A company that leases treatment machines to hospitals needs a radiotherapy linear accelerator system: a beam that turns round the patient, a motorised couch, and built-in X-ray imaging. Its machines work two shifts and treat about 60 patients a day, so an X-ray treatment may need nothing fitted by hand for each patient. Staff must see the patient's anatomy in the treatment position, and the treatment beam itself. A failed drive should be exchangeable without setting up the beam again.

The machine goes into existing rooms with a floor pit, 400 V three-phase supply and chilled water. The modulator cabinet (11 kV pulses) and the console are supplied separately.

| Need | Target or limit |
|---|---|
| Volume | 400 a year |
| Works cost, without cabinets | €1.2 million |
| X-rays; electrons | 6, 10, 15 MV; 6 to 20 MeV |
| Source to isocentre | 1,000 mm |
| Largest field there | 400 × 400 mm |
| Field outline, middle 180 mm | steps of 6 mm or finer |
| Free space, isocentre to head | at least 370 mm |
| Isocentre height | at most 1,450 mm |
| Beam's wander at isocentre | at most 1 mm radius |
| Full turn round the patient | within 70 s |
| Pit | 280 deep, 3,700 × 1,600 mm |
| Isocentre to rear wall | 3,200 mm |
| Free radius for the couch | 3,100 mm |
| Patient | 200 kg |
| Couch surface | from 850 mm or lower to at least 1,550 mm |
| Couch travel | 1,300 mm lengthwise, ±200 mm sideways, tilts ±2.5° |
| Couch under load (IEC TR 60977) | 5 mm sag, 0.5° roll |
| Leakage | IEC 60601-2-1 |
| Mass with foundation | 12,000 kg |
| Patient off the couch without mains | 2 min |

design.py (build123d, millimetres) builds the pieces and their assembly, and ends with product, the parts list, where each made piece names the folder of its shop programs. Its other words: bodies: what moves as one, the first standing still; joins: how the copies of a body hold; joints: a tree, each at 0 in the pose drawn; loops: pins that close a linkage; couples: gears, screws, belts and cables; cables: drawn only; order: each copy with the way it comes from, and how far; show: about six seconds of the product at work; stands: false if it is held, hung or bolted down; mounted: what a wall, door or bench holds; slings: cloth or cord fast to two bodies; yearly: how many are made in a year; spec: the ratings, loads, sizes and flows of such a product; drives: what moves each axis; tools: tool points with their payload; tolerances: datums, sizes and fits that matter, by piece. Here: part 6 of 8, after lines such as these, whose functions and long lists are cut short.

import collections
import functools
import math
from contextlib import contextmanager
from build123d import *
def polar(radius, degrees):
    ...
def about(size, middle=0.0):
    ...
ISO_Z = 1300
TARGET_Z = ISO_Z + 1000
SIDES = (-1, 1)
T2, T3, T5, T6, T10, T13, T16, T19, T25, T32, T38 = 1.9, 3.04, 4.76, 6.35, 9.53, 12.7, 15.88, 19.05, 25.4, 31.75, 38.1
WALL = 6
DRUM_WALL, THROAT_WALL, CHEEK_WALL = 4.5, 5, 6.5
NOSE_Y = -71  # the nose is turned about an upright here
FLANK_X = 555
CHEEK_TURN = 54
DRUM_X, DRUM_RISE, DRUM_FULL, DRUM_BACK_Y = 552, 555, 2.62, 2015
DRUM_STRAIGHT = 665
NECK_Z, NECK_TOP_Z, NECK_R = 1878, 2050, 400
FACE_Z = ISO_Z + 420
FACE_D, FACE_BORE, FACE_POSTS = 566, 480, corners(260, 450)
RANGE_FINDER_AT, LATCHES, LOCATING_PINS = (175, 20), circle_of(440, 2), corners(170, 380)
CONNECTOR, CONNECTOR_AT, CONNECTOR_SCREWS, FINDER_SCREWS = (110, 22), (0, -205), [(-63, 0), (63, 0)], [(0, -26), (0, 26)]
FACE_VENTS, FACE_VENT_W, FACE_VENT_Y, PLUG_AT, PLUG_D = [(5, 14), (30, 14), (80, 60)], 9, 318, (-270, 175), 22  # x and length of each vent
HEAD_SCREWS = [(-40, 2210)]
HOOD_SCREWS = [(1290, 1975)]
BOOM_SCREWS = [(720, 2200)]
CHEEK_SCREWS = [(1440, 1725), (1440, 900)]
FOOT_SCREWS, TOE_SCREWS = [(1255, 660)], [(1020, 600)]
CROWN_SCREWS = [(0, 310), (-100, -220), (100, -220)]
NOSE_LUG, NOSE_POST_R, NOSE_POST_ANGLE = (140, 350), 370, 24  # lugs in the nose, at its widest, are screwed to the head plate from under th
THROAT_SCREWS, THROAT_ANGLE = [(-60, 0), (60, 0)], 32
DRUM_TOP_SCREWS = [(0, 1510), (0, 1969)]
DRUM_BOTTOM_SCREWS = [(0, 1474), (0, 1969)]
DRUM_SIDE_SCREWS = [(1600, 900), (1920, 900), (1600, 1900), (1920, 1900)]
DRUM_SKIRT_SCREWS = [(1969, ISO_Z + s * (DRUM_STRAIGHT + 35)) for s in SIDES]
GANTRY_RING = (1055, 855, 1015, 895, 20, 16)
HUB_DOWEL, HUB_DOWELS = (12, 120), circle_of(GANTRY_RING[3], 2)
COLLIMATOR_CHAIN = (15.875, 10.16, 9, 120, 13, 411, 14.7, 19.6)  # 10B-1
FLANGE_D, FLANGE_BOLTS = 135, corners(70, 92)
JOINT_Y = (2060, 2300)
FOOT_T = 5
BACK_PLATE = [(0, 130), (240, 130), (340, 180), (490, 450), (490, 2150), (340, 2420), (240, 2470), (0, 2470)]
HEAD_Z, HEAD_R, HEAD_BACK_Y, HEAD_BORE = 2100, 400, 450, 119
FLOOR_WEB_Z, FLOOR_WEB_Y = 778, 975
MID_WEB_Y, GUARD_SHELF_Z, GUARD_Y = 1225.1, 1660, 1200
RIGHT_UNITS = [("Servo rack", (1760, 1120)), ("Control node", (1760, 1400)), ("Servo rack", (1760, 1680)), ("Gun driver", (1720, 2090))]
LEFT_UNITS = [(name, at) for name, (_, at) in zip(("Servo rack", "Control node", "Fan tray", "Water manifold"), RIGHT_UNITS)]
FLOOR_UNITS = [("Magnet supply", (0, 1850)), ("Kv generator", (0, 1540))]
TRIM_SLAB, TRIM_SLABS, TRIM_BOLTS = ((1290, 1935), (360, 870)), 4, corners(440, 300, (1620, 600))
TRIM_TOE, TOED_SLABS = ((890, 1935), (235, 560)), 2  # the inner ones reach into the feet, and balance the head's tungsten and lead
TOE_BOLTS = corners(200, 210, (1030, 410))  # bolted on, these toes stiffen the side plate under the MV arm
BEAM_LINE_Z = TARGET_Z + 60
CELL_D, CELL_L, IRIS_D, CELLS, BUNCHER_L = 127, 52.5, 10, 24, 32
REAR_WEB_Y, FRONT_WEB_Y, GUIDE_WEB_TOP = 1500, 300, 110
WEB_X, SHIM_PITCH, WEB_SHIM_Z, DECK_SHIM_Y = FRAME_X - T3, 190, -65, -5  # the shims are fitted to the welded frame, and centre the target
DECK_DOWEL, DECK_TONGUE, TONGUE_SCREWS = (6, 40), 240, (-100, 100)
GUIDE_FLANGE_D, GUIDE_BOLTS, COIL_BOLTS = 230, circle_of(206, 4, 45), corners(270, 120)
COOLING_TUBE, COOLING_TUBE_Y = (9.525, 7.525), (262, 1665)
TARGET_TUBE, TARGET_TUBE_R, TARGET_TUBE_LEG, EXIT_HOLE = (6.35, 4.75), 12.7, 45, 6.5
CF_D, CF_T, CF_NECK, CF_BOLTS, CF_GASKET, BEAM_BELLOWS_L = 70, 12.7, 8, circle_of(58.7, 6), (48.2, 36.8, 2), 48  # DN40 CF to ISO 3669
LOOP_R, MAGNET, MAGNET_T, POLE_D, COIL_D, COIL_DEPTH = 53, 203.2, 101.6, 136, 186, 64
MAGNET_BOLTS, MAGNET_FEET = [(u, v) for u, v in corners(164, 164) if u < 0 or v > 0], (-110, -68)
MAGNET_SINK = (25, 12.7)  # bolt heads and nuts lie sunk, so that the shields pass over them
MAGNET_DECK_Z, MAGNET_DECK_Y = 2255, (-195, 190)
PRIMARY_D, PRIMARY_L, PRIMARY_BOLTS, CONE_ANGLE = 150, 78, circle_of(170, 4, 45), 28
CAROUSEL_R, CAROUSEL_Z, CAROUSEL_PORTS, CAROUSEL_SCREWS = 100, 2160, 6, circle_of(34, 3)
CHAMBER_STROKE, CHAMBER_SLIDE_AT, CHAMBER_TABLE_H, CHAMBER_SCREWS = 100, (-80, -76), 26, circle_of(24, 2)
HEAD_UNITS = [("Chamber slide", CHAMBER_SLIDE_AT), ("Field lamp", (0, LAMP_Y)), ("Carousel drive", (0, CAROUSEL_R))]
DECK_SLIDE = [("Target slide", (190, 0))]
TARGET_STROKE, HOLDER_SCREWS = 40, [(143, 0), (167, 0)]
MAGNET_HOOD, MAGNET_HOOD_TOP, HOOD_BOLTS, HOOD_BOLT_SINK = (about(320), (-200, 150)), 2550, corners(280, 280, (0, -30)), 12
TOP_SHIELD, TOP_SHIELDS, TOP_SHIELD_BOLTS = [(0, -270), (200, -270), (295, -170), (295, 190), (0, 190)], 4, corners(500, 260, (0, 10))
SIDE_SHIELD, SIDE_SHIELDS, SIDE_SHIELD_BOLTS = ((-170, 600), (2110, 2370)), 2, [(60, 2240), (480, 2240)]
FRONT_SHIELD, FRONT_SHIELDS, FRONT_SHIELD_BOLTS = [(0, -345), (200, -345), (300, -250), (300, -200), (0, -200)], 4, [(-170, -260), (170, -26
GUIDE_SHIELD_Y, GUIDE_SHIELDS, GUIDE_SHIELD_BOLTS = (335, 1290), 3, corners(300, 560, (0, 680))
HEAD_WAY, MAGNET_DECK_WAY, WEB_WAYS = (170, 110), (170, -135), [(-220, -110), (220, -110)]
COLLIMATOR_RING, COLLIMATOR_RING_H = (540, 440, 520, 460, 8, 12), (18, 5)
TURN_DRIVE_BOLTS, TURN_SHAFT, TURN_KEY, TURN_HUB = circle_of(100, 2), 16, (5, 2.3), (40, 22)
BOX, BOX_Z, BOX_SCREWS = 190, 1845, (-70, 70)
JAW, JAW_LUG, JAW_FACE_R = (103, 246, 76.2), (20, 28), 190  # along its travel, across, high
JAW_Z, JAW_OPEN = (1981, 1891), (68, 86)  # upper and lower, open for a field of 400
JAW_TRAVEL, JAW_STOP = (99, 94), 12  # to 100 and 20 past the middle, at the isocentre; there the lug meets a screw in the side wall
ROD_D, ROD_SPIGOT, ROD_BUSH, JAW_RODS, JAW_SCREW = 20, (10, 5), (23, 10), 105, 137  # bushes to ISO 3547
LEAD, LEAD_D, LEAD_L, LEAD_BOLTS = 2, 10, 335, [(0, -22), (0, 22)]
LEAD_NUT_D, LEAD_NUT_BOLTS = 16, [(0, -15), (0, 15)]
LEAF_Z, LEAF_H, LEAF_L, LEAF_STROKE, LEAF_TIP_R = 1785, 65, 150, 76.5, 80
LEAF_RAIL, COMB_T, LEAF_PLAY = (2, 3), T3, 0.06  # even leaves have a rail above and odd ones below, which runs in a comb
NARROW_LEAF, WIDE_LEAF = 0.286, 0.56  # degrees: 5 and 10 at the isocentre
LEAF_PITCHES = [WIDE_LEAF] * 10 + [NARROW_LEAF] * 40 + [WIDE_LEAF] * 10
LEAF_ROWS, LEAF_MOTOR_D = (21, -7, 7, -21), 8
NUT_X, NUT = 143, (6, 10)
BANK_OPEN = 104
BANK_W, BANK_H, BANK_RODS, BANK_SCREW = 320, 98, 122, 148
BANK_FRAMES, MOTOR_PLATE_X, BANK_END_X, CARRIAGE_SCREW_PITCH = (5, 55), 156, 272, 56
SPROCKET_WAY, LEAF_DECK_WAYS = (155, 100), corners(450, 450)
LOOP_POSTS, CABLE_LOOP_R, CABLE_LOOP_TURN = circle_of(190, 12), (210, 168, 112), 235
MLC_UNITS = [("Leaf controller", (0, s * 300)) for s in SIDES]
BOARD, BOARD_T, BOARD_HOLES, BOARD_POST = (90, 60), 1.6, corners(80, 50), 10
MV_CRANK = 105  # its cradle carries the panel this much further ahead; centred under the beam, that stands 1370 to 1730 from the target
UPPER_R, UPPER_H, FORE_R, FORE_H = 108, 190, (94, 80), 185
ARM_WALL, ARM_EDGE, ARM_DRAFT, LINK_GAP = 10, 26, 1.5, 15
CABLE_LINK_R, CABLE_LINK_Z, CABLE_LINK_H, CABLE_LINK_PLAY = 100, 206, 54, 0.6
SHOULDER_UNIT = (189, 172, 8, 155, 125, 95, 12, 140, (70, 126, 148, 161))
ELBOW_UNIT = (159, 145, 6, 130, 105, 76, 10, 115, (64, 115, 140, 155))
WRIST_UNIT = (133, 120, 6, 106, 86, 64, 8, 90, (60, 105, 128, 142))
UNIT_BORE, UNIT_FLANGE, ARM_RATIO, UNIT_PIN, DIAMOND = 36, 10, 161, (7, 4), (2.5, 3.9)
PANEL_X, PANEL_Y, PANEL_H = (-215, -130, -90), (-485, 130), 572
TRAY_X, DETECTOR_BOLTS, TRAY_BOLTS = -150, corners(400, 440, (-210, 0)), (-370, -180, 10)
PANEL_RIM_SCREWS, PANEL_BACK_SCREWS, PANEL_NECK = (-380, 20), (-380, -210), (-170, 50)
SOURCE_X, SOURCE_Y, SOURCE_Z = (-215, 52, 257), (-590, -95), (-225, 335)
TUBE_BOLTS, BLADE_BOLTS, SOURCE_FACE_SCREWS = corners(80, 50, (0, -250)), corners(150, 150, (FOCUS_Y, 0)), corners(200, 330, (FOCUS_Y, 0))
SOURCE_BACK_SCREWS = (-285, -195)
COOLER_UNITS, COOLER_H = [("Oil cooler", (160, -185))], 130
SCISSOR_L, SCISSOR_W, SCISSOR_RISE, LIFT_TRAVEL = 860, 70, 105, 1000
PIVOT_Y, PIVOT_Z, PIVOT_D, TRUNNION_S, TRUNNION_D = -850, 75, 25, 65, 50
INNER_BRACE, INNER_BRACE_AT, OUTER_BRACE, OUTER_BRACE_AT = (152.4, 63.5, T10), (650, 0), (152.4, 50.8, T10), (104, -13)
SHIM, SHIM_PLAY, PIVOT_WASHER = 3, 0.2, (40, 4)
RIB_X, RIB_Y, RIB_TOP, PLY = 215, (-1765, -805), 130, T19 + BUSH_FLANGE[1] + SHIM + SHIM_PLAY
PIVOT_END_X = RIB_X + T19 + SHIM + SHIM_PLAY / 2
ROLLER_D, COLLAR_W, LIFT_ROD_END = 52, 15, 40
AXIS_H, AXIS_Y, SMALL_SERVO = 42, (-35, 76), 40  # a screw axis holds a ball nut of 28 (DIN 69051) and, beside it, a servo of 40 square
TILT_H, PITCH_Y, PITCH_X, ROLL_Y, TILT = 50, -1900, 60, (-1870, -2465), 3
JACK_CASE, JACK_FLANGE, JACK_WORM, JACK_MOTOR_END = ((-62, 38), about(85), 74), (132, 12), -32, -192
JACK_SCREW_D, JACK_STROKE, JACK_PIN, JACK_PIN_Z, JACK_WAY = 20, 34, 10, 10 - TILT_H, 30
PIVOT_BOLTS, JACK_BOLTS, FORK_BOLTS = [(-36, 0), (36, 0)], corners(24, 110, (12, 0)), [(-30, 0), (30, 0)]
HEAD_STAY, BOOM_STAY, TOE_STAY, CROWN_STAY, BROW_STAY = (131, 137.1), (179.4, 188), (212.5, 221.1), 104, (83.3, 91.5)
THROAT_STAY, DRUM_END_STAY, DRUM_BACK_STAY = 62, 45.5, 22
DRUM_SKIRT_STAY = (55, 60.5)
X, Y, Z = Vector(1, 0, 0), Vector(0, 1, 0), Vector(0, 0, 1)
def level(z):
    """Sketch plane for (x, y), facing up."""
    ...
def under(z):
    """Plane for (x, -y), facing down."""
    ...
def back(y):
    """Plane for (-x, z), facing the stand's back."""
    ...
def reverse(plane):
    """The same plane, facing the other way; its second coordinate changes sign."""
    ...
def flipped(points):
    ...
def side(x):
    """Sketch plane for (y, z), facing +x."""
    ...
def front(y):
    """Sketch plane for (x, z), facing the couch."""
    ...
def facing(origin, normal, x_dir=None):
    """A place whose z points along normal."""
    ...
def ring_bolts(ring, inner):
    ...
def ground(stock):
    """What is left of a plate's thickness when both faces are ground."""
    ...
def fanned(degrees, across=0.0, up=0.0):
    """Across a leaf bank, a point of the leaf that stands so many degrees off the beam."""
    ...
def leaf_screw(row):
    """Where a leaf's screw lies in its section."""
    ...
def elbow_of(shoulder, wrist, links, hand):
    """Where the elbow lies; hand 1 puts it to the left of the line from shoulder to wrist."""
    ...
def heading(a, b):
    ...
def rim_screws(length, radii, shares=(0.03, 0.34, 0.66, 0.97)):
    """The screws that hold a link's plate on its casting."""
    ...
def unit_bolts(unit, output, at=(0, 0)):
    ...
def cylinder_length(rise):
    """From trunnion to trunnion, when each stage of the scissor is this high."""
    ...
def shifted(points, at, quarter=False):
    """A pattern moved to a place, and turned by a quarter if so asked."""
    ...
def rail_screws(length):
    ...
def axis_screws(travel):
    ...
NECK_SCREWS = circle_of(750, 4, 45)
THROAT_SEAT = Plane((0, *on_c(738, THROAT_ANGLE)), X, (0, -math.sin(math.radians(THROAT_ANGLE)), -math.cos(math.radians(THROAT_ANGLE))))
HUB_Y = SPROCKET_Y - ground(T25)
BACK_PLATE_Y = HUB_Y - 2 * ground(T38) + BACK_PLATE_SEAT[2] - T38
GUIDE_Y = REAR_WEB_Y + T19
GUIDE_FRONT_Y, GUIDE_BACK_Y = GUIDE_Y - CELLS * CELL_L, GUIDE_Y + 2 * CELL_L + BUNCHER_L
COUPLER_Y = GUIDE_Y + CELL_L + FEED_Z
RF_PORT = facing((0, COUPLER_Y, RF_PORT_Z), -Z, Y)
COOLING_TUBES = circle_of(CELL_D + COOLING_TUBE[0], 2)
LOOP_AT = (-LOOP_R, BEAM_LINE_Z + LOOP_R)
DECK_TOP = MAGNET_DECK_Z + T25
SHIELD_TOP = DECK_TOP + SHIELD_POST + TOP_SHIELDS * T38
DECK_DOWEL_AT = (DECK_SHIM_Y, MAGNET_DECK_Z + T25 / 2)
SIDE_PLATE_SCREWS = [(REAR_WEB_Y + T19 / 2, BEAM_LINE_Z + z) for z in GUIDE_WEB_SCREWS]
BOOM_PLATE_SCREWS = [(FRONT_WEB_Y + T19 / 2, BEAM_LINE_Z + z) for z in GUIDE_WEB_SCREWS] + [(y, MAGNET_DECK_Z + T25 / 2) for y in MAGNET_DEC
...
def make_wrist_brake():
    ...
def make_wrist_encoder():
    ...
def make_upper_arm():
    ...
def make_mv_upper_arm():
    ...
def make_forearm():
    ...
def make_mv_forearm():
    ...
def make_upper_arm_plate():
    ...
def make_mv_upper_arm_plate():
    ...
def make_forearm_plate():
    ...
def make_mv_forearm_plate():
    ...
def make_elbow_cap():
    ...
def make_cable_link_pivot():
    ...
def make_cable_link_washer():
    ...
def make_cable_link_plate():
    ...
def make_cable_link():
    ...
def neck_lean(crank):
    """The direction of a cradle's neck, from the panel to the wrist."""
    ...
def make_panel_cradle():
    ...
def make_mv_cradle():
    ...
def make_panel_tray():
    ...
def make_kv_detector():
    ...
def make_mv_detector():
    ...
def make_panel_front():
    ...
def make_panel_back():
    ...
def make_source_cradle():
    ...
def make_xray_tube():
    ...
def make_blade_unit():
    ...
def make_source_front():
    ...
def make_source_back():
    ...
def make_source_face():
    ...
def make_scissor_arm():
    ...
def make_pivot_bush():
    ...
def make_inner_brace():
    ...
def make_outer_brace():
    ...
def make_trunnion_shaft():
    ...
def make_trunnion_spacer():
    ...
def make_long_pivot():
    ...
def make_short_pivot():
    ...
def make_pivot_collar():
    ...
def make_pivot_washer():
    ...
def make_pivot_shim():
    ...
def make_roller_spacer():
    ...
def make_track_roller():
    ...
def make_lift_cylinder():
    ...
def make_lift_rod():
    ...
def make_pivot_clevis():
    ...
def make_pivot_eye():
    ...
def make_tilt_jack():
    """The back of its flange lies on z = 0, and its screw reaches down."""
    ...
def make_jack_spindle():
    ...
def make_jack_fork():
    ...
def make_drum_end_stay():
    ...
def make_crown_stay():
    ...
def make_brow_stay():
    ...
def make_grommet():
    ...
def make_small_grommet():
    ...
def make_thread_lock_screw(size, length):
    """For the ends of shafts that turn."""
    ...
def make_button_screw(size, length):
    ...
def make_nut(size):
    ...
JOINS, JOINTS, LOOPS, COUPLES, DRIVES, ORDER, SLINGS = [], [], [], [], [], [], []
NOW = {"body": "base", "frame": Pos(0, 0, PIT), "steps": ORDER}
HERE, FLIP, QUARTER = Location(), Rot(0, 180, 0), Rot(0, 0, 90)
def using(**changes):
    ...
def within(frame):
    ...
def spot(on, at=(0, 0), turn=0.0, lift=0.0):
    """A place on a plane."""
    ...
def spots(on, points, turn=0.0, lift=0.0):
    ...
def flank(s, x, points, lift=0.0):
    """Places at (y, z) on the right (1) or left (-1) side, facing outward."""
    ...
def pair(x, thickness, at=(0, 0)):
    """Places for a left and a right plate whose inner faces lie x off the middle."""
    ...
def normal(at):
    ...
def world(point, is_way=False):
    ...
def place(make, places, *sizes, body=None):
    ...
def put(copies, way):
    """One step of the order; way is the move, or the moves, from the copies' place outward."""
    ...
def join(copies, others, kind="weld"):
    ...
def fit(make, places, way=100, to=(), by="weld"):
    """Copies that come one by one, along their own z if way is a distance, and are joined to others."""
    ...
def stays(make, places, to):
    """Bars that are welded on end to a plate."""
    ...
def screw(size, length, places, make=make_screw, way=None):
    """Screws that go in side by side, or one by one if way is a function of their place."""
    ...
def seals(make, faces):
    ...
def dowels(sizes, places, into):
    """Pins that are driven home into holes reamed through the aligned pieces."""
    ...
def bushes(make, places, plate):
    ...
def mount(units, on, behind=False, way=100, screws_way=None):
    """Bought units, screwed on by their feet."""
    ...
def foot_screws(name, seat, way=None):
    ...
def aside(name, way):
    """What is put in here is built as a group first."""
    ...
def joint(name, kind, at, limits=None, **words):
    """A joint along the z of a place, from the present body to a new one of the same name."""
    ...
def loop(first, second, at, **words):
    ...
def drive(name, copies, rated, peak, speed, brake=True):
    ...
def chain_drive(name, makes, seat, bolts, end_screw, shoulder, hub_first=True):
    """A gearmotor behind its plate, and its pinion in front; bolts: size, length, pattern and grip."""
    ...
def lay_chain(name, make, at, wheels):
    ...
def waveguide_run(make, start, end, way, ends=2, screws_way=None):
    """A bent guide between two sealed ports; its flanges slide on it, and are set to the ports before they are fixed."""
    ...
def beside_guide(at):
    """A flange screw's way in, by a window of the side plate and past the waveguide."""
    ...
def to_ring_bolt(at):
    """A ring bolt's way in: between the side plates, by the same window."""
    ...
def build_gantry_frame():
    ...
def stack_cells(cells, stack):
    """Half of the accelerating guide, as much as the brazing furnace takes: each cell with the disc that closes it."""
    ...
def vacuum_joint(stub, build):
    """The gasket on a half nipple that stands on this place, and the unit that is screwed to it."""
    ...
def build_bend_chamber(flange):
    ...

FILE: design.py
def build_beam_line():
    """Guide, magnet and target, lined up on their two webs and deck."""
    on_beam = lambda plane: spot(plane, (0, BEAM_LINE_Z))
    for y, make, at in ((REAR_WEB_Y, make_drum_end_stay, DRUM_TOP_SCREWS[0]), (FRONT_WEB_Y, make_crown_stay, CROWN_SCREWS[0])):
        guide_web = fit(make_guide_web, on_beam(front(y + T19)))
        stays(make, spot(level(BEAM_LINE_Z + GUIDE_WEB_TOP), at), guide_web)
        bushes(make_grommet, spots(on_beam(front(y)), WEB_WAYS), guide_web)
    fit(make_focus_solenoid, on_beam(front(REAR_WEB_Y)))
    screw(8, 25, spots(on_beam(front(REAR_WEB_Y - 12)), COIL_BOLTS))
    fit(make_guide_flange, on_beam(back(FRONT_WEB_Y + T19)), 300 * Z)
    screw(8, 25, spots(on_beam(back(FRONT_WEB_Y + T19 + T13)), GUIDE_BOLTS))
    nose, gun, pump = on_beam(front(GUIDE_FRONT_Y)), on_beam(back(GUIDE_BACK_Y)), Pos(0, COUPLER_Y, BEAM_LINE_Z + CELL_D / 2)
    nipple = lambda stub, to=(): fit(make_vacuum_flange, spot(stub, lift=CF_NECK + CF_T) * FLIP, -20, to, "braze")
    with aside("accelerating guide", 1550 * Y):
        makes = [make_exit_cell, *[make_guide_cell] * CELLS, make_input_coupler, make_buncher_cell]
        cells = [(make, on_beam(back(GUIDE_FRONT_Y + k * CELL_L))) for k, make in enumerate(makes)]
        with aside("front cells", 20 * Y):
            ahead, _ = stack_cells(cells[: len(cells) // 2], nipple(nose))
        with aside("rear cells", 20 * Y):
            behind, _ = stack_cells(cells[len(cells) // 2 : -2], [])
            fit(make_guide_flange, on_beam(back(GUIDE_Y)), 70, behind[-1:], "braze")
            (_, coupler, _), anode = stack_cells(cells[-2:], behind[-1:])
            fit(make_rf_window, RF_PORT, 70, [coupler], "braze")
            nipple(pump, [coupler])
            nipple(gun, anode)
        join(ahead[-1:], behind[:1])
        fit(make_cooling_tube, spots(on_beam(back(COOLING_TUBE_Y[0])), COOLING_TUBES), 1450, ahead[1:] + behind, "solder")
        seals(make_flange_seal, RF_PORT)
    screw(8, 25, spots(on_beam(back(GUIDE_Y + T13)), GUIDE_BOLTS))
    vacuum_joint(gun, functools.partial(fit, make_electron_gun))
    vacuum_joint(pump, functools.partial(fit, make_ion_pump))
    vacuum_joint(nose, build_bend_chamber)
    fit(make_magnet_yoke, spot(side(-POLE_GAP / 2), LOOP_AT))
    for s in SIDES:
        pole = spot(side(s * POLE_GAP / 2), LOOP_AT) * (FLIP * Rot(0, 0, -90) if s > 0 else HERE)
        with aside(f"magnet half {s:+}", 100 * s * X):
            fit(make_magnet_coil, spot(pole, lift=-COIL_DEPTH), 70, fit(make_magnet_half, pole), "glue")
    bolts = [(LOOP_AT[0] + u, LOOP_AT[1] + v) for u, v in MAGNET_BOLTS]
    screw(10, 210, flank(1, POLE_GAP / 2 + MAGNET_T, bolts, -MAGNET_SINK[1]))
    put(place(make_nut, flank(-1, POLE_GAP / 2 + MAGNET_T, bolts, -MAGNET_SINK[1]), 10), -30 * X)
    with aside("target deck", -100 * Z):
        deck = fit(make_magnet_deck, level(MAGNET_DECK_Z))
        bushes(make_small_grommet, spot(level(DECK_TOP), MAGNET_DECK_WAY), deck)
        fit(make_primary_collimator, level(DECK_TOP), -50)
        screw(8, 25, spots(under(MAGNET_DECK_Z - 14), PRIMARY_BOLTS))
        slide = spot(level(DECK_TOP), DECK_SLIDE[0][1])
        joint("target", "slide", spot(side(DECK_SLIDE[0][1][0] - 35), (0, DECK_TOP + 9)), (0, TARGET_STROKE))
        drive("target", put(place(make_target_slide, slide) + place(make_target_table, slide, body="target"), 50 * Z), 30, 60, 20, False)
        foot_screws("Target slide", slide)
        with using(body="target"):
            with aside("target in holder", 100 * Z):
                holder = fit(make_target_holder, level(TARGET_Z - T5 / 2))
                fit(make_target, level(TARGET_Z - T5 / 2), 20, holder, "braze")
                fit(make_target_tube, level(TARGET_Z - (T5 + TARGET_TUBE[0]) / 2), -20, holder, "braze")
            screw(4, 10, spots(level(TARGET_Z + T5 / 2), HOLDER_SCREWS))
        fit(make_magnet_riser, spots(level(DECK_TOP), MAGNET_SEATS), 50)
        fit(make_target_shield, level(DECK_TOP))
    screw(8, 70, spots(under(MAGNET_DECK_Z), flipped(MAGNET_SEATS)))
    screw(10, 40, spots(back(FRONT_WEB_Y + T19), [(x, DECK_DOWEL_AT[1]) for x in TONGUE_SCREWS]))
    return deck


def screw_axis(name, seat, nut, rated, speed):
    """A gearmotor on a wall, whose lead screw runs in the nut of a jaw or carriage."""
    body = joint(f"{name} screw", "hinge", seat)
    drive(name, put(place(make_screw_motor, seat) + (spindle := place(make_lead_screw, seat, body=body)), normal(seat) * (LEAD_L + 10)), rated, 750, speed, False)
    screw(4, 10, spots(seat, LEAD_BOLTS, lift=4))
    COUPLES.append({"follows": body, "drive": name, "ratio": -360 / LEAD, "between": spindle + nut, "unit": True})


def lead_nut(seat):
    nut = fit(make_lead_nut, seat, 120)
    screw(4, 10, spots(seat, LEAD_NUT_BOLTS, lift=FOOT_T))
    return nut


def rod_bushes(face, spacing, housing, sunk=0):
    fit(make_rod_bush, spots(face, [(s * spacing, 0) for s in SIDES], lift=-ROD_BUSH[1] - sunk), 30, housing, "press")


def rod_screws(places):
    fit(make_collimator_drive_washer, places, 20)
    screw(6, 20, [spot(at, lift=3) for at in places])


def build_jaw():
    jaw = fit(make_jaw, HERE)
    for face in (front(0), back(JAW[0])):
        rod_bushes(face, JAW_RODS, jaw, 1)
    return lead_nut(spot(front(JAW[0] - JAW_LUG[0]), (-JAW_SCREW, 0)))


def build_jaws():
    """The jaw box hangs under the sprocket, and that on the bearing's inner ring."""
    put(place(make_collimator_outer_ring, under(COLLIMATOR_RING_Z), body="gantry") + place(make_collimator_inner_ring, under(COLLIMATOR_RING_Z)), -50 * Z)
    wheel = fit(make_collimator_sprocket, level(TOP_PLATE_Z), -50)
    screw(8, 22, spots(under(TOP_PLATE_Z), ring_bolts(COLLIMATOR_RING, True)))
    bushes(make_small_grommet, spot(level(TOP_PLATE_Z + ground(T13)), SPROCKET_WAY), wheel)
    walls = [Rot(0, 0, 90 * k) * spot(back(BOX)) for k in range(4)]
    names, jaws = ("jaw y2", "jaw x1", "jaw y1", "jaw x2"), {}
    for k, wall in enumerate(walls):
        rods = [(s * JAW_RODS, JAW_Z[k % 2]) for s in SIDES]
        fit(make_jaw_wall, wall, [normal(wall) * 8, -10 * Z, normal(wall) * 200])
        if k < 2:
            fit(make_jaw_rod, spots(wall, rods, lift=-BOX), -600)
            for j in (k, k + 2):
                at = Rot(0, 0, 90 * j) * Pos(0, JAW_OPEN[k], JAW_Z[k])
                with using(body=joint(names[j], "slide", at * spot(back(JAW[0] / 2)), (-JAW_TRAVEL[k], 0))):
                    with aside(names[j], normal(wall) * -550), within(at):
                        jaws[j] = build_jaw()
        rod_screws(spots(wall, rods, lift=T13))
    screw(6, 20, spots(level(TOP_PLATE_Z + ground(T13)), WALL_SCREWS))
    fit(make_board_spacer, spots(level(TOP_PLATE_Z + ground(T13)), LOOP_POSTS), 30)
    screw(3, 16, spots(level(TOP_PLATE_Z + ground(T13)), LOOP_POSTS, lift=BOARD_POST))
    for k, wall in enumerate(walls):
        screw_axis(names[k], spot(wall, (JAW_SCREW, JAW_Z[k % 2]), lift=T13), jaws[k], 500, 9)
        screw(JAW_STOP, 55, spot(wall, JAW_STOPS[1 - k % 2], lift=T13))
        if k < 3:
            board = spot(wall, (0, BOARD_Z), lift=T13)
            fit(make_board_spacer, spots(board, BOARD_HOLES), 150)
            fit(make_axis_board, spot(board, lift=BOARD_POST), 150)
            screw(3, 16, spots(board, BOARD_HOLES, lift=BOARD_POST + BOARD_T))
    mount(WALL_UNITS, spot(walls[3], lift=T13), way=150)
    return wheel


def build_leaf_bank(bank):
    """A carriage with its sixty leaves, each on its own motor; the leaves' tips lie at x = 0."""
    with using(body=joint(bank, "slide", side(BANK_FRAMES[1]), (-2 * BANK_OPEN, 0))):
        rod_bushes(reverse(side(BANK_FRAMES[0])), BANK_RODS, fit(make_carriage_front_frame, side(BANK_FRAMES[0])))
        for x in BANK_FRAMES:
            if x == BANK_FRAMES[1]:
                fit(make_carriage_nut_frame, side(x))
            fit(make_leaf_comb, side(x + T13))
            screw(6, 12, spots(side(x + T13 + COMB_T), COMB_SCREWS))
        carriage_nut = lead_nut(spot(side(BANK_FRAMES[1] + T13), (BANK_SCREW, 0)))
        kinds = {
            NARROW_LEAF: (make_narrow_leaf_outer_row, make_narrow_leaf_lower_inner_row, make_narrow_leaf_inner_row, make_narrow_leaf_lower_outer_row),
            WIDE_LEAF: (make_wide_leaf_outer_row, make_wide_leaf_lower_inner_row, make_wide_leaf_inner_row, make_wide_leaf_lower_outer_row),
        }
        nuts = []
        for k, (angle, pitch) in enumerate(zip(LEAF_ANGLES, LEAF_PITCHES)):
            with within(Pos(0, *fanned(angle)) * Rot(angle, 0, 0)):
                seat = spot(side(NUT_X), leaf_screw(LEAF_ROWS[k % 4]))
                name = joint(f"{bank} leaf {k + 1}", "slide", seat, (-LEAF_STROKE, 0))
                with using(body=name), aside(name, 160 * X):
                    fit(kinds[pitch][k % 4], HERE)
                    nuts += fit(make_leaf_nut, seat, 10 * Y)
        rod_bushes(side(MOTOR_PLATE_X + T10), BANK_RODS, fit(make_leaf_motor_plate, side(MOTOR_PLATE_X)))
        for s in SIDES:
            face = front(s * BANK_W / 2 + T3 * (s > 0))
            fit(make_carriage_side, face, -20 * s)
            screw(4, 10, [at if s < 0 else at * FLIP for at in spots(face, CARRIAGE_SCREWS, lift=T3 * (s < 0))])
        motors = place(make_leaf_motor, spots(side(MOTOR_PLATE_X + T10), LEAF_SCREWS))
        for half in range(2):
            put([motor for k, motor in enumerate(motors) if k // len(LEAF_ROWS) % 2 == half], 110 * X)
        for k, unit in enumerate(zip(motors, nuts)):
            drive(f"{bank} leaf {k + 1}", list(unit), 20, 40, 13, False)
    return carriage_nut


def build_leaf_collimator():
    ends = [Rot(0, 0, a) * spot(side(BANK_END_X), (0, LEAF_Z)) for a in (0, 180)]
    rods, banks, nuts = [(s * BANK_RODS, 0) for s in SIDES], ("bank a", "bank b"), []
    fit(make_bank_end, ends[0])
    fit(make_bank_rod, spots(ends[0], rods, lift=-BANK_END_X), -50)
    for bank, a in zip(banks, (0, 180)):
        with aside(bank, -600 * X), within(Rot(0, 0, a) * Pos(BANK_OPEN, 0, LEAF_Z)):
            nuts.append(build_leaf_bank(bank))
    fit(make_bank_end, ends[1])
    for bank, end, nut in zip(banks, ends, nuts):
        rod_screws(spots(end, rods, lift=T13))
        screw_axis(bank, spot(end, (BANK_SCREW, 0), lift=T13), nut, 600, 9)
    bushes(make_small_grommet, spots(level(BOX_Z), LEAF_DECK_WAYS), fit(make_leaf_deck, level(MLC_Z)))
    fit(make_faceplate_post, spots(level(FACE_POST_Z), FACE_POSTS), -120)
    screw(6, 20, spots(level(BOX_Z), END_SCREWS + FACE_POSTS))
    mount(MLC_UNITS, level(MLC_Z), True)


def build_head():
    joint("collimator", "hinge", level(COLLIMATOR_RING_Z - COLLIMATOR_RING_H[0] / 2), (-175, 175))
    with aside("jaw box", -300 * Z), using(body="collimator"):
        wheel = build_jaws()
    screw(8, 50, spots(level(HEAD_Z), ring_bolts(COLLIMATOR_RING, False)))
    makes = (make_collimator_gearmotor, make_collimator_drive_shaft, make_collimator_pinion, make_small_washer, make_pivot_washer)
    unit, pinion = chain_drive("collimator", makes, spot(under(HEAD_Z), (0, COLLIMATOR_CHAIN[5])), (10, 60, TURN_DRIVE_BOLTS, T38), 6, TURN_SHOULDER)
    drive("collimator", unit, 450, 900, 15)
    lay_chain("collimator", make_collimator_chain, spot(level(TOP_PLATE_Z), turn=180), pinion + wheel)
    fit(make_front_shield, [level(HEAD_Z + k * T38) for k in range(FRONT_SHIELDS)], 350)
    screw(16, 170, spots(level(HEAD_Z + FRONT_SHIELDS * T38), FRONT_SHIELD_BOLTS))
    fit(make_guide_shield, [level(HEAD_Z + k * T38) for k in range(GUIDE_SHIELDS)], 350)
    screw(16, 140, spots(level(HEAD_Z + GUIDE_SHIELDS * T38), GUIDE_SHIELD_BOLTS))
    slide, table = spots(level(HEAD_Z), [CHAMBER_SLIDE_AT, (0, CHAMBER_SLIDE_AT[1])])
    joint("dose chamber", "slide", table * spot(side(0), (0, CHAMBER_TABLE_H / 2)), (-CHAMBER_STROKE, 0))
    drive("dose chamber", put(place(make_chamber_slide, slide) + place(make_chamber_table, table, body="dose chamber"), 350 * Z), 30, 60, 40, False)
    foot_screws("Chamber slide", slide)
    with using(body="dose chamber"):
        fit(make_dose_chamber, level(HEAD_Z), 350)
        screw(4, 10, spots(table, CHAMBER_SCREWS, lift=CHAMBER_TABLE_H + FOOT_T))
    mount(HEAD_UNITS[1:2], level(HEAD_Z), way=350)
    seat = spot(level(HEAD_Z), HEAD_UNITS[2][1])
    joint("carousel", "hinge", spot(seat, lift=46), (-180, 180))
    drive("carousel", put(place(make_carousel_drive, seat) + place(make_carousel_hub, seat, body="carousel"), 350 * Z), 5, 11, 30, False)
    foot_screws("Carousel drive", seat)
    with using(body="carousel"), within(spot(seat, lift=CAROUSEL_Z - HEAD_Z)):
        fit(make_carousel, HERE, 300)
        screw(5, 16, spots(level(T6), CAROUSEL_SCREWS))
        inserts = (make_flattening_filter, make_low_energy_foil, make_middle_energy_filter, make_high_energy_foil, make_high_energy_filter, make_field_mirror)
        for k, make in enumerate(inserts):
            angle = 360 * k / CAROUSEL_PORTS
            fit(make, spot(level(T6), polar(CAROUSEL_R, angle - 90), angle), 300)
            screw(3, 8, spots(level(T6 + 3), filter_screws(k)))
    with aside("beam line", 350 * Z):
        deck = build_beam_line()
    for s in SIDES:
        webs = flank(s, WEB_X, [(y + T19 / 2, BEAM_LINE_Z + WEB_SHIM_Z) for y in (FRONT_WEB_Y, REAR_WEB_Y)])
        fit(make_web_shim, [at * QUARTER for at in webs] + flank(s, WEB_X, [DECK_DOWEL_AT]), 300 * Z)
        screw(10, 40, flank(s, FRAME_OUT, SIDE_PLATE_SCREWS + BOOM_PLATE_SCREWS))
        dowels(DECK_DOWEL, flank(s, FRAME_OUT - DECK_DOWEL[1], [DECK_DOWEL_AT]), deck)
        fit(make_side_shield, [pair(FRAME_OUT + k * T38, T38)[s > 0] for k in range(SIDE_SHIELDS)], 200 * s)
        screw(16, 100, flank(s, FRAME_OUT + SIDE_SHIELDS * T38, SIDE_SHIELD_BOLTS))
    fit(make_shield_post, spots(level(DECK_TOP), TOP_SHIELD_BOLTS), 250)
    fit(make_top_shield, [level(SHIELD_TOP - k * T38) for k in range(TOP_SHIELDS, 1, -1)], 250)
    with aside("upper shield", 250 * Z):
        stays(make_brow_stay, spots(level(SHIELD_TOP), CROWN_SCREWS[1:]), fit(make_top_shield, level(SHIELD_TOP - T38)))
    screw(16, 220, spots(level(SHIELD_TOP), TOP_SHIELD_BOLTS))
    put(place(make_magnet_hood, HERE) + place(make_slit_shield, HERE), 250 * Z)
    screw(10, 80, spots(level(MAGNET_HOOD_TOP - HOOD_BOLT_SINK), HOOD_BOLTS))


def build_gantry():
    dowels(HUB_DOWEL, spots(front(HUB_Y + 20), shifted(HUB_DOWELS, (0, ISO_Z))), ["Gantry sprocket-1"])
    fit(make_gantry_hub, [spot(front(HUB_Y - k * ground(T38)), (0, ISO_Z)) for k in range(2)], 120)
    with aside("gantry frame", -200 * Y):
        build_gantry_frame()
    screw(20, 160, spots(front(BACK_PLATE_Y), shifted(ring_bolts(GANTRY_RING, True), (0, ISO_Z))), way=to_ring_bolt)
    for s in SIDES:
        for k in range(TRIM_SLABS):
            fit(make_inner_trim_slab if k < TOED_SLABS else make_trim_slab, pair(FRAME_OUT + k * T38, T38)[s > 0], 300 * s)
        screw(16, 170, flank(s, FRAME_OUT + TRIM_SLABS * T38, TRIM_BOLTS))
        screw(16, 100, flank(s, FRAME_OUT + TOED_SLABS * T38, TOE_BOLTS))
    mount(FLOOR_UNITS, level(FLOOR_WEB_Z + T13), way=-1000 * Y)
    mount(GUARD_UNITS, level(GUARD_SHELF_Z + T13), way=-400 * Y)
    mount(RIGHT_UNITS, side(FRAME_OUT), way=300)
    mount(LEFT_UNITS, side(-FRAME_OUT), True, 300)
    waveguide_run(make_gantry_waveguide, facing((0, JOINT_Y[0], ISO_Z), -Y, Z), RF_PORT, [-140 * Y, 1300 * Z], 1, beside_guide)
    build_head()
    screw(6, 16, spots(RF_PORT, FLANGE_BOLTS, lift=T6), way=beside_guide)


def joint_unit(name, unit, makes, case, output, way, limits, torque, speed, screws_way=None):
    """Reducer, motor, brake and encoder of an arm's joint, screwed to the link before it."""
    axis = spot(level(0), tuple(case.position)[:2])
    joint(name, "hinge", axis, limits)
    rotor_body = joint(f"{name} rotor", "hinge", axis)
    reducer, flange, stator, rotor, brake, encoder = makes
    moving, fixed = place(rotor, case, body=rotor_body) + place(flange, output, body=name), place(stator, case)
    put(place(reducer, case) + fixed + place(brake, case) + place(encoder, case) + moving, way)
    screw(unit[2], 25 if unit[2] == 8 else 20, spots(case, unit_bolts(unit, False), lift=REACH + UNIT_FLANGE), way=screws_way)
    COUPLES.append({"follows": rotor_body, "drive": name, "ratio": -ARM_RATIO, "between": moving, "unit": True})
    drive(name, fixed + moving[:1], torque, 2.5 * torque, speed)


def arm_frames(arm):
    """The places of upper arm, forearm and hand."""
    shoulder, wrist, links, hand, turn = ARMS[arm][:5]
    elbow = elbow_of(shoulder, wrist, links, hand)
    return [spot(HERE, *pose) for pose in ((shoulder, heading(shoulder, elbow)), (elbow, heading(elbow, wrist)), (wrist, turn))]


def build_shoulder(arm, way):
    makes = (make_shoulder_reducer, make_shoulder_output, make_shoulder_stator, make_shoulder_rotor, make_shoulder_brake, make_shoulder_encoder)
    case = spot(HERE, ARMS[arm][0], {"panel": 0, "source": 180, "mv": -45}[arm])
    under_bracket = lambda at: [40 * Z, math.copysign(60, at.position.Y - case.position.Y) * Y, -400 * X]
    joint_unit(f"{arm} shoulder", SHOULDER_UNIT, makes, case, arm_frames(arm)[0], way, ARMS[arm][5][0], 1000, 10, under_bracket if arm == "source" else 160 * Z)


def build_panel(make_detector, make_cradle=make_panel_cradle, crank=0):
    fit(make_cradle, level(-T25))
    with within(Pos(0, -crank)):
        fit(make_panel_tray, side(TRAY_X), -50)
        screw(8, 25, flank(-1, -TRAY_X, [(y, -T25 / 2) for y in TRAY_BOLTS]))
        fit(make_detector, side(TRAY_X), -50)
        screw(6, 20, spots(side(TRAY_X + T10), DETECTOR_BOLTS))
        fit(make_panel_front, HERE, -100 * X)
        for s in SIDES:
            screw(5, 12, [facing((TRAY_X + T10 / 2, y, s * PANEL_RIM_Z), s * Z) for y in PANEL_RIM_SCREWS], make_button_screw)
        fit(make_panel_back, HERE, Vector(polar(400, neck_lean(crank) if crank else 0)))
        screw(6, 12, spots(side(PANEL_X[2]), [(y, -T25 / 2) for y in PANEL_BACK_SCREWS]), make_button_screw)


def build_source():
    fit(make_source_cradle, level(-T25))
    fit(make_xray_tube, HERE, -150 * Y)
    screw(10, 40, spots(level(20), TUBE_BOLTS))
    fit(make_blade_unit, HERE, 50 * X)
    screw(6, 16, spots(side(108), BLADE_BOLTS))
    mount(COOLER_UNITS, level(0))
    fit(make_source_back, HERE, -300 * X)
    screw(6, 12, flank(-1, -SOURCE_X[0], [(y, -T25 / 2) for y in SOURCE_BACK_SCREWS], 0.05), make_button_screw)
    fit(make_source_front, HERE, 220 * X)
    fit(make_source_face, side(SOURCE_X[2]))
    screw(6, 20, spots(side(SOURCE_X[2] + 6), SOURCE_FACE_SCREWS), make_button_screw)

def build_arm(arm, makes, build_hand, ways):
    """Each link is built aside round the joint unit at its far end, and screwed on through the access hole at its near end."""
    (upper, fore, hand), links, limits = arm_frames(arm), ARMS[arm][2], ARMS[arm][5]
    elbow = (make_elbow_reducer, make_elbow_output, make_elbow_stator, make_elbow_rotor, make_elbow_brake, make_elbow_encoder)
    wrist = (make_wrist_reducer, make_wrist_output, make_wrist_stator, make_wrist_rotor, make_wrist_brake, make_wrist_encoder)
    with using(body=f"{arm} shoulder"):
        with aside(f"{arm} upper arm", ways[0]):
            fit(makes[0], spot(upper, lift=-T16))
            joint_unit(f"{arm} elbow", ELBOW_UNIT, elbow, upper * spot(under(LINK_GAP), (links[0], 0)), fore * spot(under(LINK_GAP)), -60 * Z, limits[1], 600, 12)
            fit(makes[1], upper * spot(under(-T16)), 200)
            screw(5, 25, spots(upper, rim_screws(links[0], UPPER_RADII)))
        screw(12, 35, spots(upper * spot(under(-T16)), unit_bolts(SHOULDER_UNIT, True)), way=ways[3])
    with using(body=f"{arm} elbow"):
        with aside(f"{arm} forearm", ways[1]):
            fit(makes[2], spot(fore, lift=LINK_GAP))
            joint_unit(f"{arm} wrist", WRIST_UNIT, wrist, spot(fore, (links[1], 0)), hand, 60 * Z, limits[2], 245, 15)
            fit(makes[3], spot(fore, lift=REACH), 200)
            screw(5, 25, spots(fore * spot(under(LINK_GAP)), rim_screws(links[1], FORE_R)))
        screw(10, 30, spots(fore, unit_bolts(ELBOW_UNIT, True), lift=REACH), way=205 * Z)
        if arm != "source":
            fit(make_elbow_cap, spot(fore, lift=LINK_GAP + FORE_H), 20)
            screw(5, 12, spots(fore, CAP_SCREWS, lift=LINK_GAP + FORE_H + T3), make_button_screw)
    with using(body=f"{arm} wrist"):
        with aside(f"{arm} hand", ways[2]), within(hand):
            build_hand()
        screw(8, 40, spots(hand * spot(under(-T25)), unit_bolts(WRIST_UNIT, True)))


def build_cable_link():
    """The thin link over the source's upper arm: it turns on the elbow and follows a spigot over the shoulder."""
    upper, fore, _ = arm_frames("source")
    top, along = spot(fore, lift=LINK_GAP + FORE_H), Plane(upper).x_dir * 400
    with using(body="source elbow"):
        joint("cable link", "hinge", spot(fore, lift=CABLE_LINK_Z + T6 / 2))
        fit(make_cable_link_washer, top)
        with using(body="cable link"):
            fit(make_cable_link_plate, spot(upper, lift=CABLE_LINK_Z), along)
        fit(make_cable_link_pivot, top)
        screw(5, 25, spots(fore, CAP_SCREWS, lift=CABLE_LINK_Z + T6 + CABLE_LINK_PLAY + 5), make_button_screw)
    with using(body="cable link"):
        fit(make_cable_link, spot(upper, lift=CABLE_LINK_Z + T6), [9 * Z, along])
        screw(5, 16, spots(upper * spot(under(CABLE_LINK_Z)), flipped(CABLE_LINK_SCREWS)))
    loop("cable link", "gantry", spot(upper, lift=CABLE_LINK_Z + T6 / 2), type="slot", along=world(Plane(upper).x_dir, True))


def build_imagers_and_covers():
    with within(MV_FRAME):
        build_shoulder("mv", [37 * Z, -400 * Y])
        makes = (make_mv_upper_arm_plate, make_mv_upper_arm, make_mv_forearm_plate, make_mv_forearm)
        build_arm("mv", makes, lambda: build_panel(make_mv_detector, make_mv_cradle, MV_CRANK), ([-25 * Z, -700 * Y], [30 * Z, -60 * Y, 600 * X], [-8 * Z, -700 * Y], -215 * Z))
    with within(KV_FRAME):
        build_shoulder("panel", 100 * Z)
        build_shoulder("source", [37 * Z, -300 * X])
    fit(make_drum_top, HERE, 700)
    screw(6, 16, spots(level(ISO_Z + DRUM_STRAIGHT + DRUM_RISE), DRUM_TOP_SCREWS), make_button_screw)
    fit(make_drum_bottom, HERE, [-50 * Z, -1400 * Y])
    screw(6, 16, spots(under(ISO_Z - DRUM_STRAIGHT - DRUM_RISE), flipped(DRUM_BOTTOM_SCREWS)), make_button_screw)
    fit(make_lower_throat, HERE, -500 * Y)
    screw(6, 16, spots(front(MID_WEB_Y - THROAT_STAY - THROAT_WALL), shifted(THROAT_SCREWS, (0, ISO_Z))), make_button_screw)
    fit(make_upper_throat, HERE, [THROAT_SEAT.z_dir * 60, -300 * Z, 900 * X])
    screw(6, 16, spots(THROAT_SEAT, THROAT_SCREWS, lift=WALL), make_button_screw)
    crown, post = fit(make_crown, HERE, 150), MLC_Z - FACE_POST_Z
    lugs = [spot(level(HEAD_Z + post), (0, NOSE_Y), s * NOSE_POST_ANGLE) for s in SIDES]
    posts = [spot(at, (0, -NOSE_POST_R), lift=-post) for at in lugs]
    with aside("nose", -200 * Y):
        nose = fit(make_nose, HERE)
        fit(make_nose_lug, lugs, 200 * Y, nose, "glue")
        fit(make_faceplate_post, posts, 200 * Y)
        screw(6, 16, [spot(at, lift=post + WALL) for at in posts], make_button_screw)
    join(nose, crown, "glue")  # too deep to form as one
    fit(make_collimator_drive_washer, [spot(at, lift=-T38) * FLIP for at in posts], 20)
    screw(6, 55, [spot(at, lift=-T38 - 3) * FLIP for at in posts], make_button_screw, -400 * Z)
    seats = (BEAM_LINE_Z + GUIDE_WEB_TOP + CROWN_STAY + WALL, *[SHIELD_TOP + BROW_STAY[1]] * 2)
    screw(6, 16, [spot(level(z), at) for z, at in zip(seats, CROWN_SCREWS)], make_button_screw)
    for s, make_cheek, make_hood in zip(SIDES, (make_cheek_left, make_cheek_right), (make_hood_left, make_hood_right)):
        fit(make_drum_side, pair(DRUM_X - WALL, WALL)[s > 0], 300 * s)
        fit(make_cheek, Rot(0, 0, s * CHEEK_TURN), Vector(polar(500, s * CHEEK_TURN - 90)))
        fit(make_hood, HERE, 500 * s * X)
        rows = ((DRUM_X, DRUM_SIDE_SCREWS), (FLANK_X + WALL, HOOD_SCREWS), (FLANK_X + CHEEK_WALL, CHEEK_SCREWS),
                (FRAME_OUT + HEAD_STAY[1], HEAD_SCREWS), (FRAME_OUT + BOOM_STAY[1], BOOM_SCREWS), (BACK_PLATE[3][0] + DRUM_SKIRT_STAY[1], DRUM_SKIRT_SCREWS))
        screw(6, 16, [at for x, points in rows for at in flank(s, x, points)], make_button_screw)
    fit(make_neck, HERE, -300)
    screw(6, 16, spots(under(NECK_Z), NECK_SCREWS), make_button_screw)
    with using(body="collimator"):
        with aside("leaf collimator", -200 * Z):
            build_leaf_collimator()
        screw(6, 20, spots(under(MLC_Z), WALL_SCREWS[:4]))
        bushes(make_blanking_plug, spot(level(FACE_Z + T6), PLUG_AT) * FLIP, fit(make_collimator_cover, HERE, -200))
        with aside("faceplate", -50 * Z):
            fit(make_crosshair_window, level(FACE_Z + T6), 20, fit(make_faceplate, level(FACE_Z)), "glue")
            for make, at, screws in ((make_accessory_connector, CONNECTOR_AT, CONNECTOR_SCREWS), (make_range_finder, RANGE_FINDER_AT, FINDER_SCREWS)):
                fit(make, spot(level(FACE_Z + T6), at), 20)
                screw(5, 12, spots(under(FACE_Z), flipped(shifted(screws, at))))
            for make, points in ((make_accessory_latch, LATCHES), (make_locating_pin, LOCATING_PINS)):
                put(place(make, spots(under(FACE_Z), points)), -20 * Z)
        screw(6, 20, spots(under(FACE_Z), FACE_POSTS), make_button_screw)
    with within(KV_FRAME):
        makes = (make_upper_arm_plate, make_upper_arm, make_forearm_plate, make_forearm)
        for arm, build_hand in (("panel", lambda: build_panel(make_kv_detector)), ("source", build_source)):
            out = math.copysign(1, ARMS[arm][0][0]) * X
            build_arm(arm, makes, build_hand, ([-9.5 * Z, Plane(arm_frames(arm)[0]).x_dir * 450], 100 * Z, -600 * Z, [-214 * Z, 55 * Y - 200 * out, -350 * Z - 60 * Y, -140 * Z, 400 * out]))
        build_cable_link()
    for s, make in zip(SIDES, (make_foot_left, make_foot_right)):
        fit(make, HERE, 500 * s * X)
        screw(6, 16, flank(s, FLANK_X + WALL, FOOT_SCREWS) + flank(s, FRAME_OUT + TOE_STAY[1], TOE_SCREWS), make_button_screw)


def pivot(at, long, collars, shims, roller=False):
    """A shaft through the scissor, with collars and shim packs at these distances from the middle; a long one goes through the ribs too."""
    way = 60 * (Y if at[0] > PIVOT_Y - 1 else -Y)
    rings = fit(make_pivot_collar, [place for x in collars for place in pair(x, COLLAR_W, at)], way)
    fit(make_pivot_shim, [place for x in shims for place in pair(x, SHIM, at)], way)
    if roller and not shims:
        fit(make_roller_spacer, flank(-1, collars[0] + COLLAR_W, [at]) + flank(1, collars[0] + COLLAR_W, [at]), way)
    join(rings, fit(make_long_pivot if long else make_short_pivot, spot(side(0), at), 500), "clamp")
    for s in SIDES * long:
        if roller:
            fit(make_track_roller, flank(s, RIB_X, [at]))
        fit(make_pivot_shim, flank(s, PIVOT_END_X - SHIM, [at]))
        fit(make_pivot_washer, flank(s, PIVOT_END_X, [at]))
        screw(10, 20, flank(s, PIVOT_END_X + PIVOT_WASHER[1], [at]), make_thread_lock_screw)


def build_scissor():
    """Four frames; the cylinder pushes the two inner ones apart."""
    near, far, middle = PIVOT_Y, PIVOT_Y - SCISSOR_SPAN, PIVOT_Y - SCISSOR_SPAN / 2
    height = lambda stages: PIVOT_Z + stages * SCISSOR_RISE
    pin = lambda y, stages: spot(side(0), (y, height(stages)))
    frames = {  # where each begins and where it points; the body and the pin that carry it
        "lower inner": (near, 0, 180 - SCISSOR_ANGLE, "turntable", pin(near, 0)), "lower outer": (far, 0, SCISSOR_ANGLE, "lower inner", pin(middle, 0.5)),
        "upper inner": (far, 2, -SCISSOR_ANGLE, "lower outer", pin(near, 1)), "upper outer": (near, 2, 180 + SCISSOR_ANGLE, "lower inner", pin(far, 1)),
    }
    starts = {name: spot(pin(y, stages), turn=turn) for name, (y, stages, turn, _, _) in frames.items()}
    for name, (*_, parent, at) in frames.items():
        with using(body=parent):
            joint(name, "hinge", at)
    foot_end, rod_end = (spot(starts[name], (TRUNNION_S, 0)) for name in ("lower inner", "upper inner"))
    barrel = facing(foot_end.position, (rod_end.position - foot_end.position).normalized(), X)
    with using(body="lower inner"), using(body=joint("lift cylinder", "hinge", foot_end)):
        joint("lift", "slide", spot(barrel, lift=400), (0, round(cylinder_length(SCISSOR_RISE + LIFT_TRAVEL / 2) - cylinder_length(SCISSOR_RISE))))
        drive("lift", put(place(make_lift_cylinder, barrel) + place(make_lift_rod, barrel, body="lift"), 100 * Z), 40000, 50000, 20)
    for name in ("lower inner", "upper inner", "lower outer", "upper outer"):
        inner, start = "inner" in name, starts[name]
        inside = RIB_X - PLY * (1 + inner)
        with using(body=name):
            if inner:
                fit(make_trunnion_shaft, spot(start, (TRUNNION_S, 0)), -400)
                for s in SIDES:
                    fit(make_trunnion_spacer, spot(start, (TRUNNION_S, 0), lift=30.3 if s > 0 else -inside), 250 * s)
            brace = fit(make_inner_brace if inner else make_outer_brace, spot(start, INNER_BRACE_AT if inner else OUTER_BRACE_AT, lift=-inside), 450)
            for s in SIDES:
                arm = fit(make_scissor_arm, spot(start, lift=inside if s > 0 else -inside - T19), 100 * s, brace)
                holes = spots(start, [(u, 0) for u in (0, SCISSOR_L / 2, SCISSOR_L, *[TRUNNION_S] * inner)], lift=s * (inside + T19))
                join(put(place(make_pivot_bush, [at if s > 0 else at * FLIP for at in holes]), 18 * s * X), arm, "press")
    for y, stages, name in ((middle, 0.5, "lower inner"), (far, 1, "lower inner"), (near, 1, "upper inner"), (middle, 1.5, "upper inner")):
        with using(body=name):
            pivot((y, height(stages)), False, [RIB_X - 2 * PLY - COLLAR_W], [OUTER_SHIM_X - PLY])
    loop("upper inner", "upper outer", pin(middle, 1.5))
    loop("lift", "upper inner", rod_end)
    with using(body="upper outer"):
        joint("platform", "hinge", pin(near, 2))
    loop("turntable", "lower outer", pin(far, 0), type="slot", along=[0, 1, 0])
    loop("platform", "upper inner", pin(far, 2), type="slot", along=[0, 1, 0])


def rails(make, length, places):
    for at in places:
        fit(make, at)
        screw(6, 25, spots(at, rail_screws(length), lift=13))


def ball_screw(name, makes, at, travel, start, speed):
    """A stage's slide and its bought axis; start: where the nut stands."""
    axis = at * spot(side(start), (0, AXIS_H / 2))
    joint(name, "slide", axis, (-travel / 2 - start, travel / 2 - start))
    housing, spindle, nut = place(makes[0], at), place(makes[1], at, body=joint(f"{name} screw", "hinge", axis)), place(makes[2], spot(at, (start, 0)), body=name)
    put(housing + spindle + nut, 100 * Z)
    screw(5, 12, spots(at, axis_screws(travel), lift=3))
    COUPLES.append({"follows": f"{name} screw", "drive": name, "ratio": -36, "between": spindle + nut, "unit": True})
    drive(name, housing + spindle, 1500, 3000, speed)


def tilt_pivots(name, plate_z, pivots, turn):
    """Two clevis pivots on a plate; gives the places of the screws for the plate above."""
    seats = spots(level(plate_z), pivots, turn)
    for seat in seats:
        put(place(make_pivot_clevis, seat) + place(make_pivot_eye, seat, body=name), 100 * Z)
        screw(10, 20, spots(seat * QUARTER, PIVOT_BOLTS, lift=8))
    return [at for seat in seats for at in spots(seat, PIVOT_BOLTS, lift=TILT_H)]


def tilt_jack(name, case, fork, pushed, lever, speed):
    """A jack of the pitch frame, with its fork on the body that it pushes."""
    with using(body="pitch"):
        spindle = joint(f"{name} spindle", "slide", spot(case, lift=JACK_CASE[2] / 2 - JACK_FLANGE[1]), about(JACK_STROKE))
        unit = place(make_tilt_jack, case) + place(make_jack_fork, fork, body=pushed)
    put(unit + place(make_jack_spindle, fork, body=spindle), 100 * Z)
    loop(pushed, spindle, fork * spot(front(0), (0, JACK_PIN_Z)), type="slot", along=world(Plane(fork).x_dir, True))
    drive(name, unit if pushed == name else unit[::-1], 10 * lever, 15 * lever, speed)


def hang_bellows(make, make_frame, at, upper_body):
    pleats, frame = put(place(make, at) + place(make_frame, at, body=upper_body), 250 * Z)
    join([pleats], [frame], "glue")
    SLINGS.append([pleats, NOW["body"], upper_body])
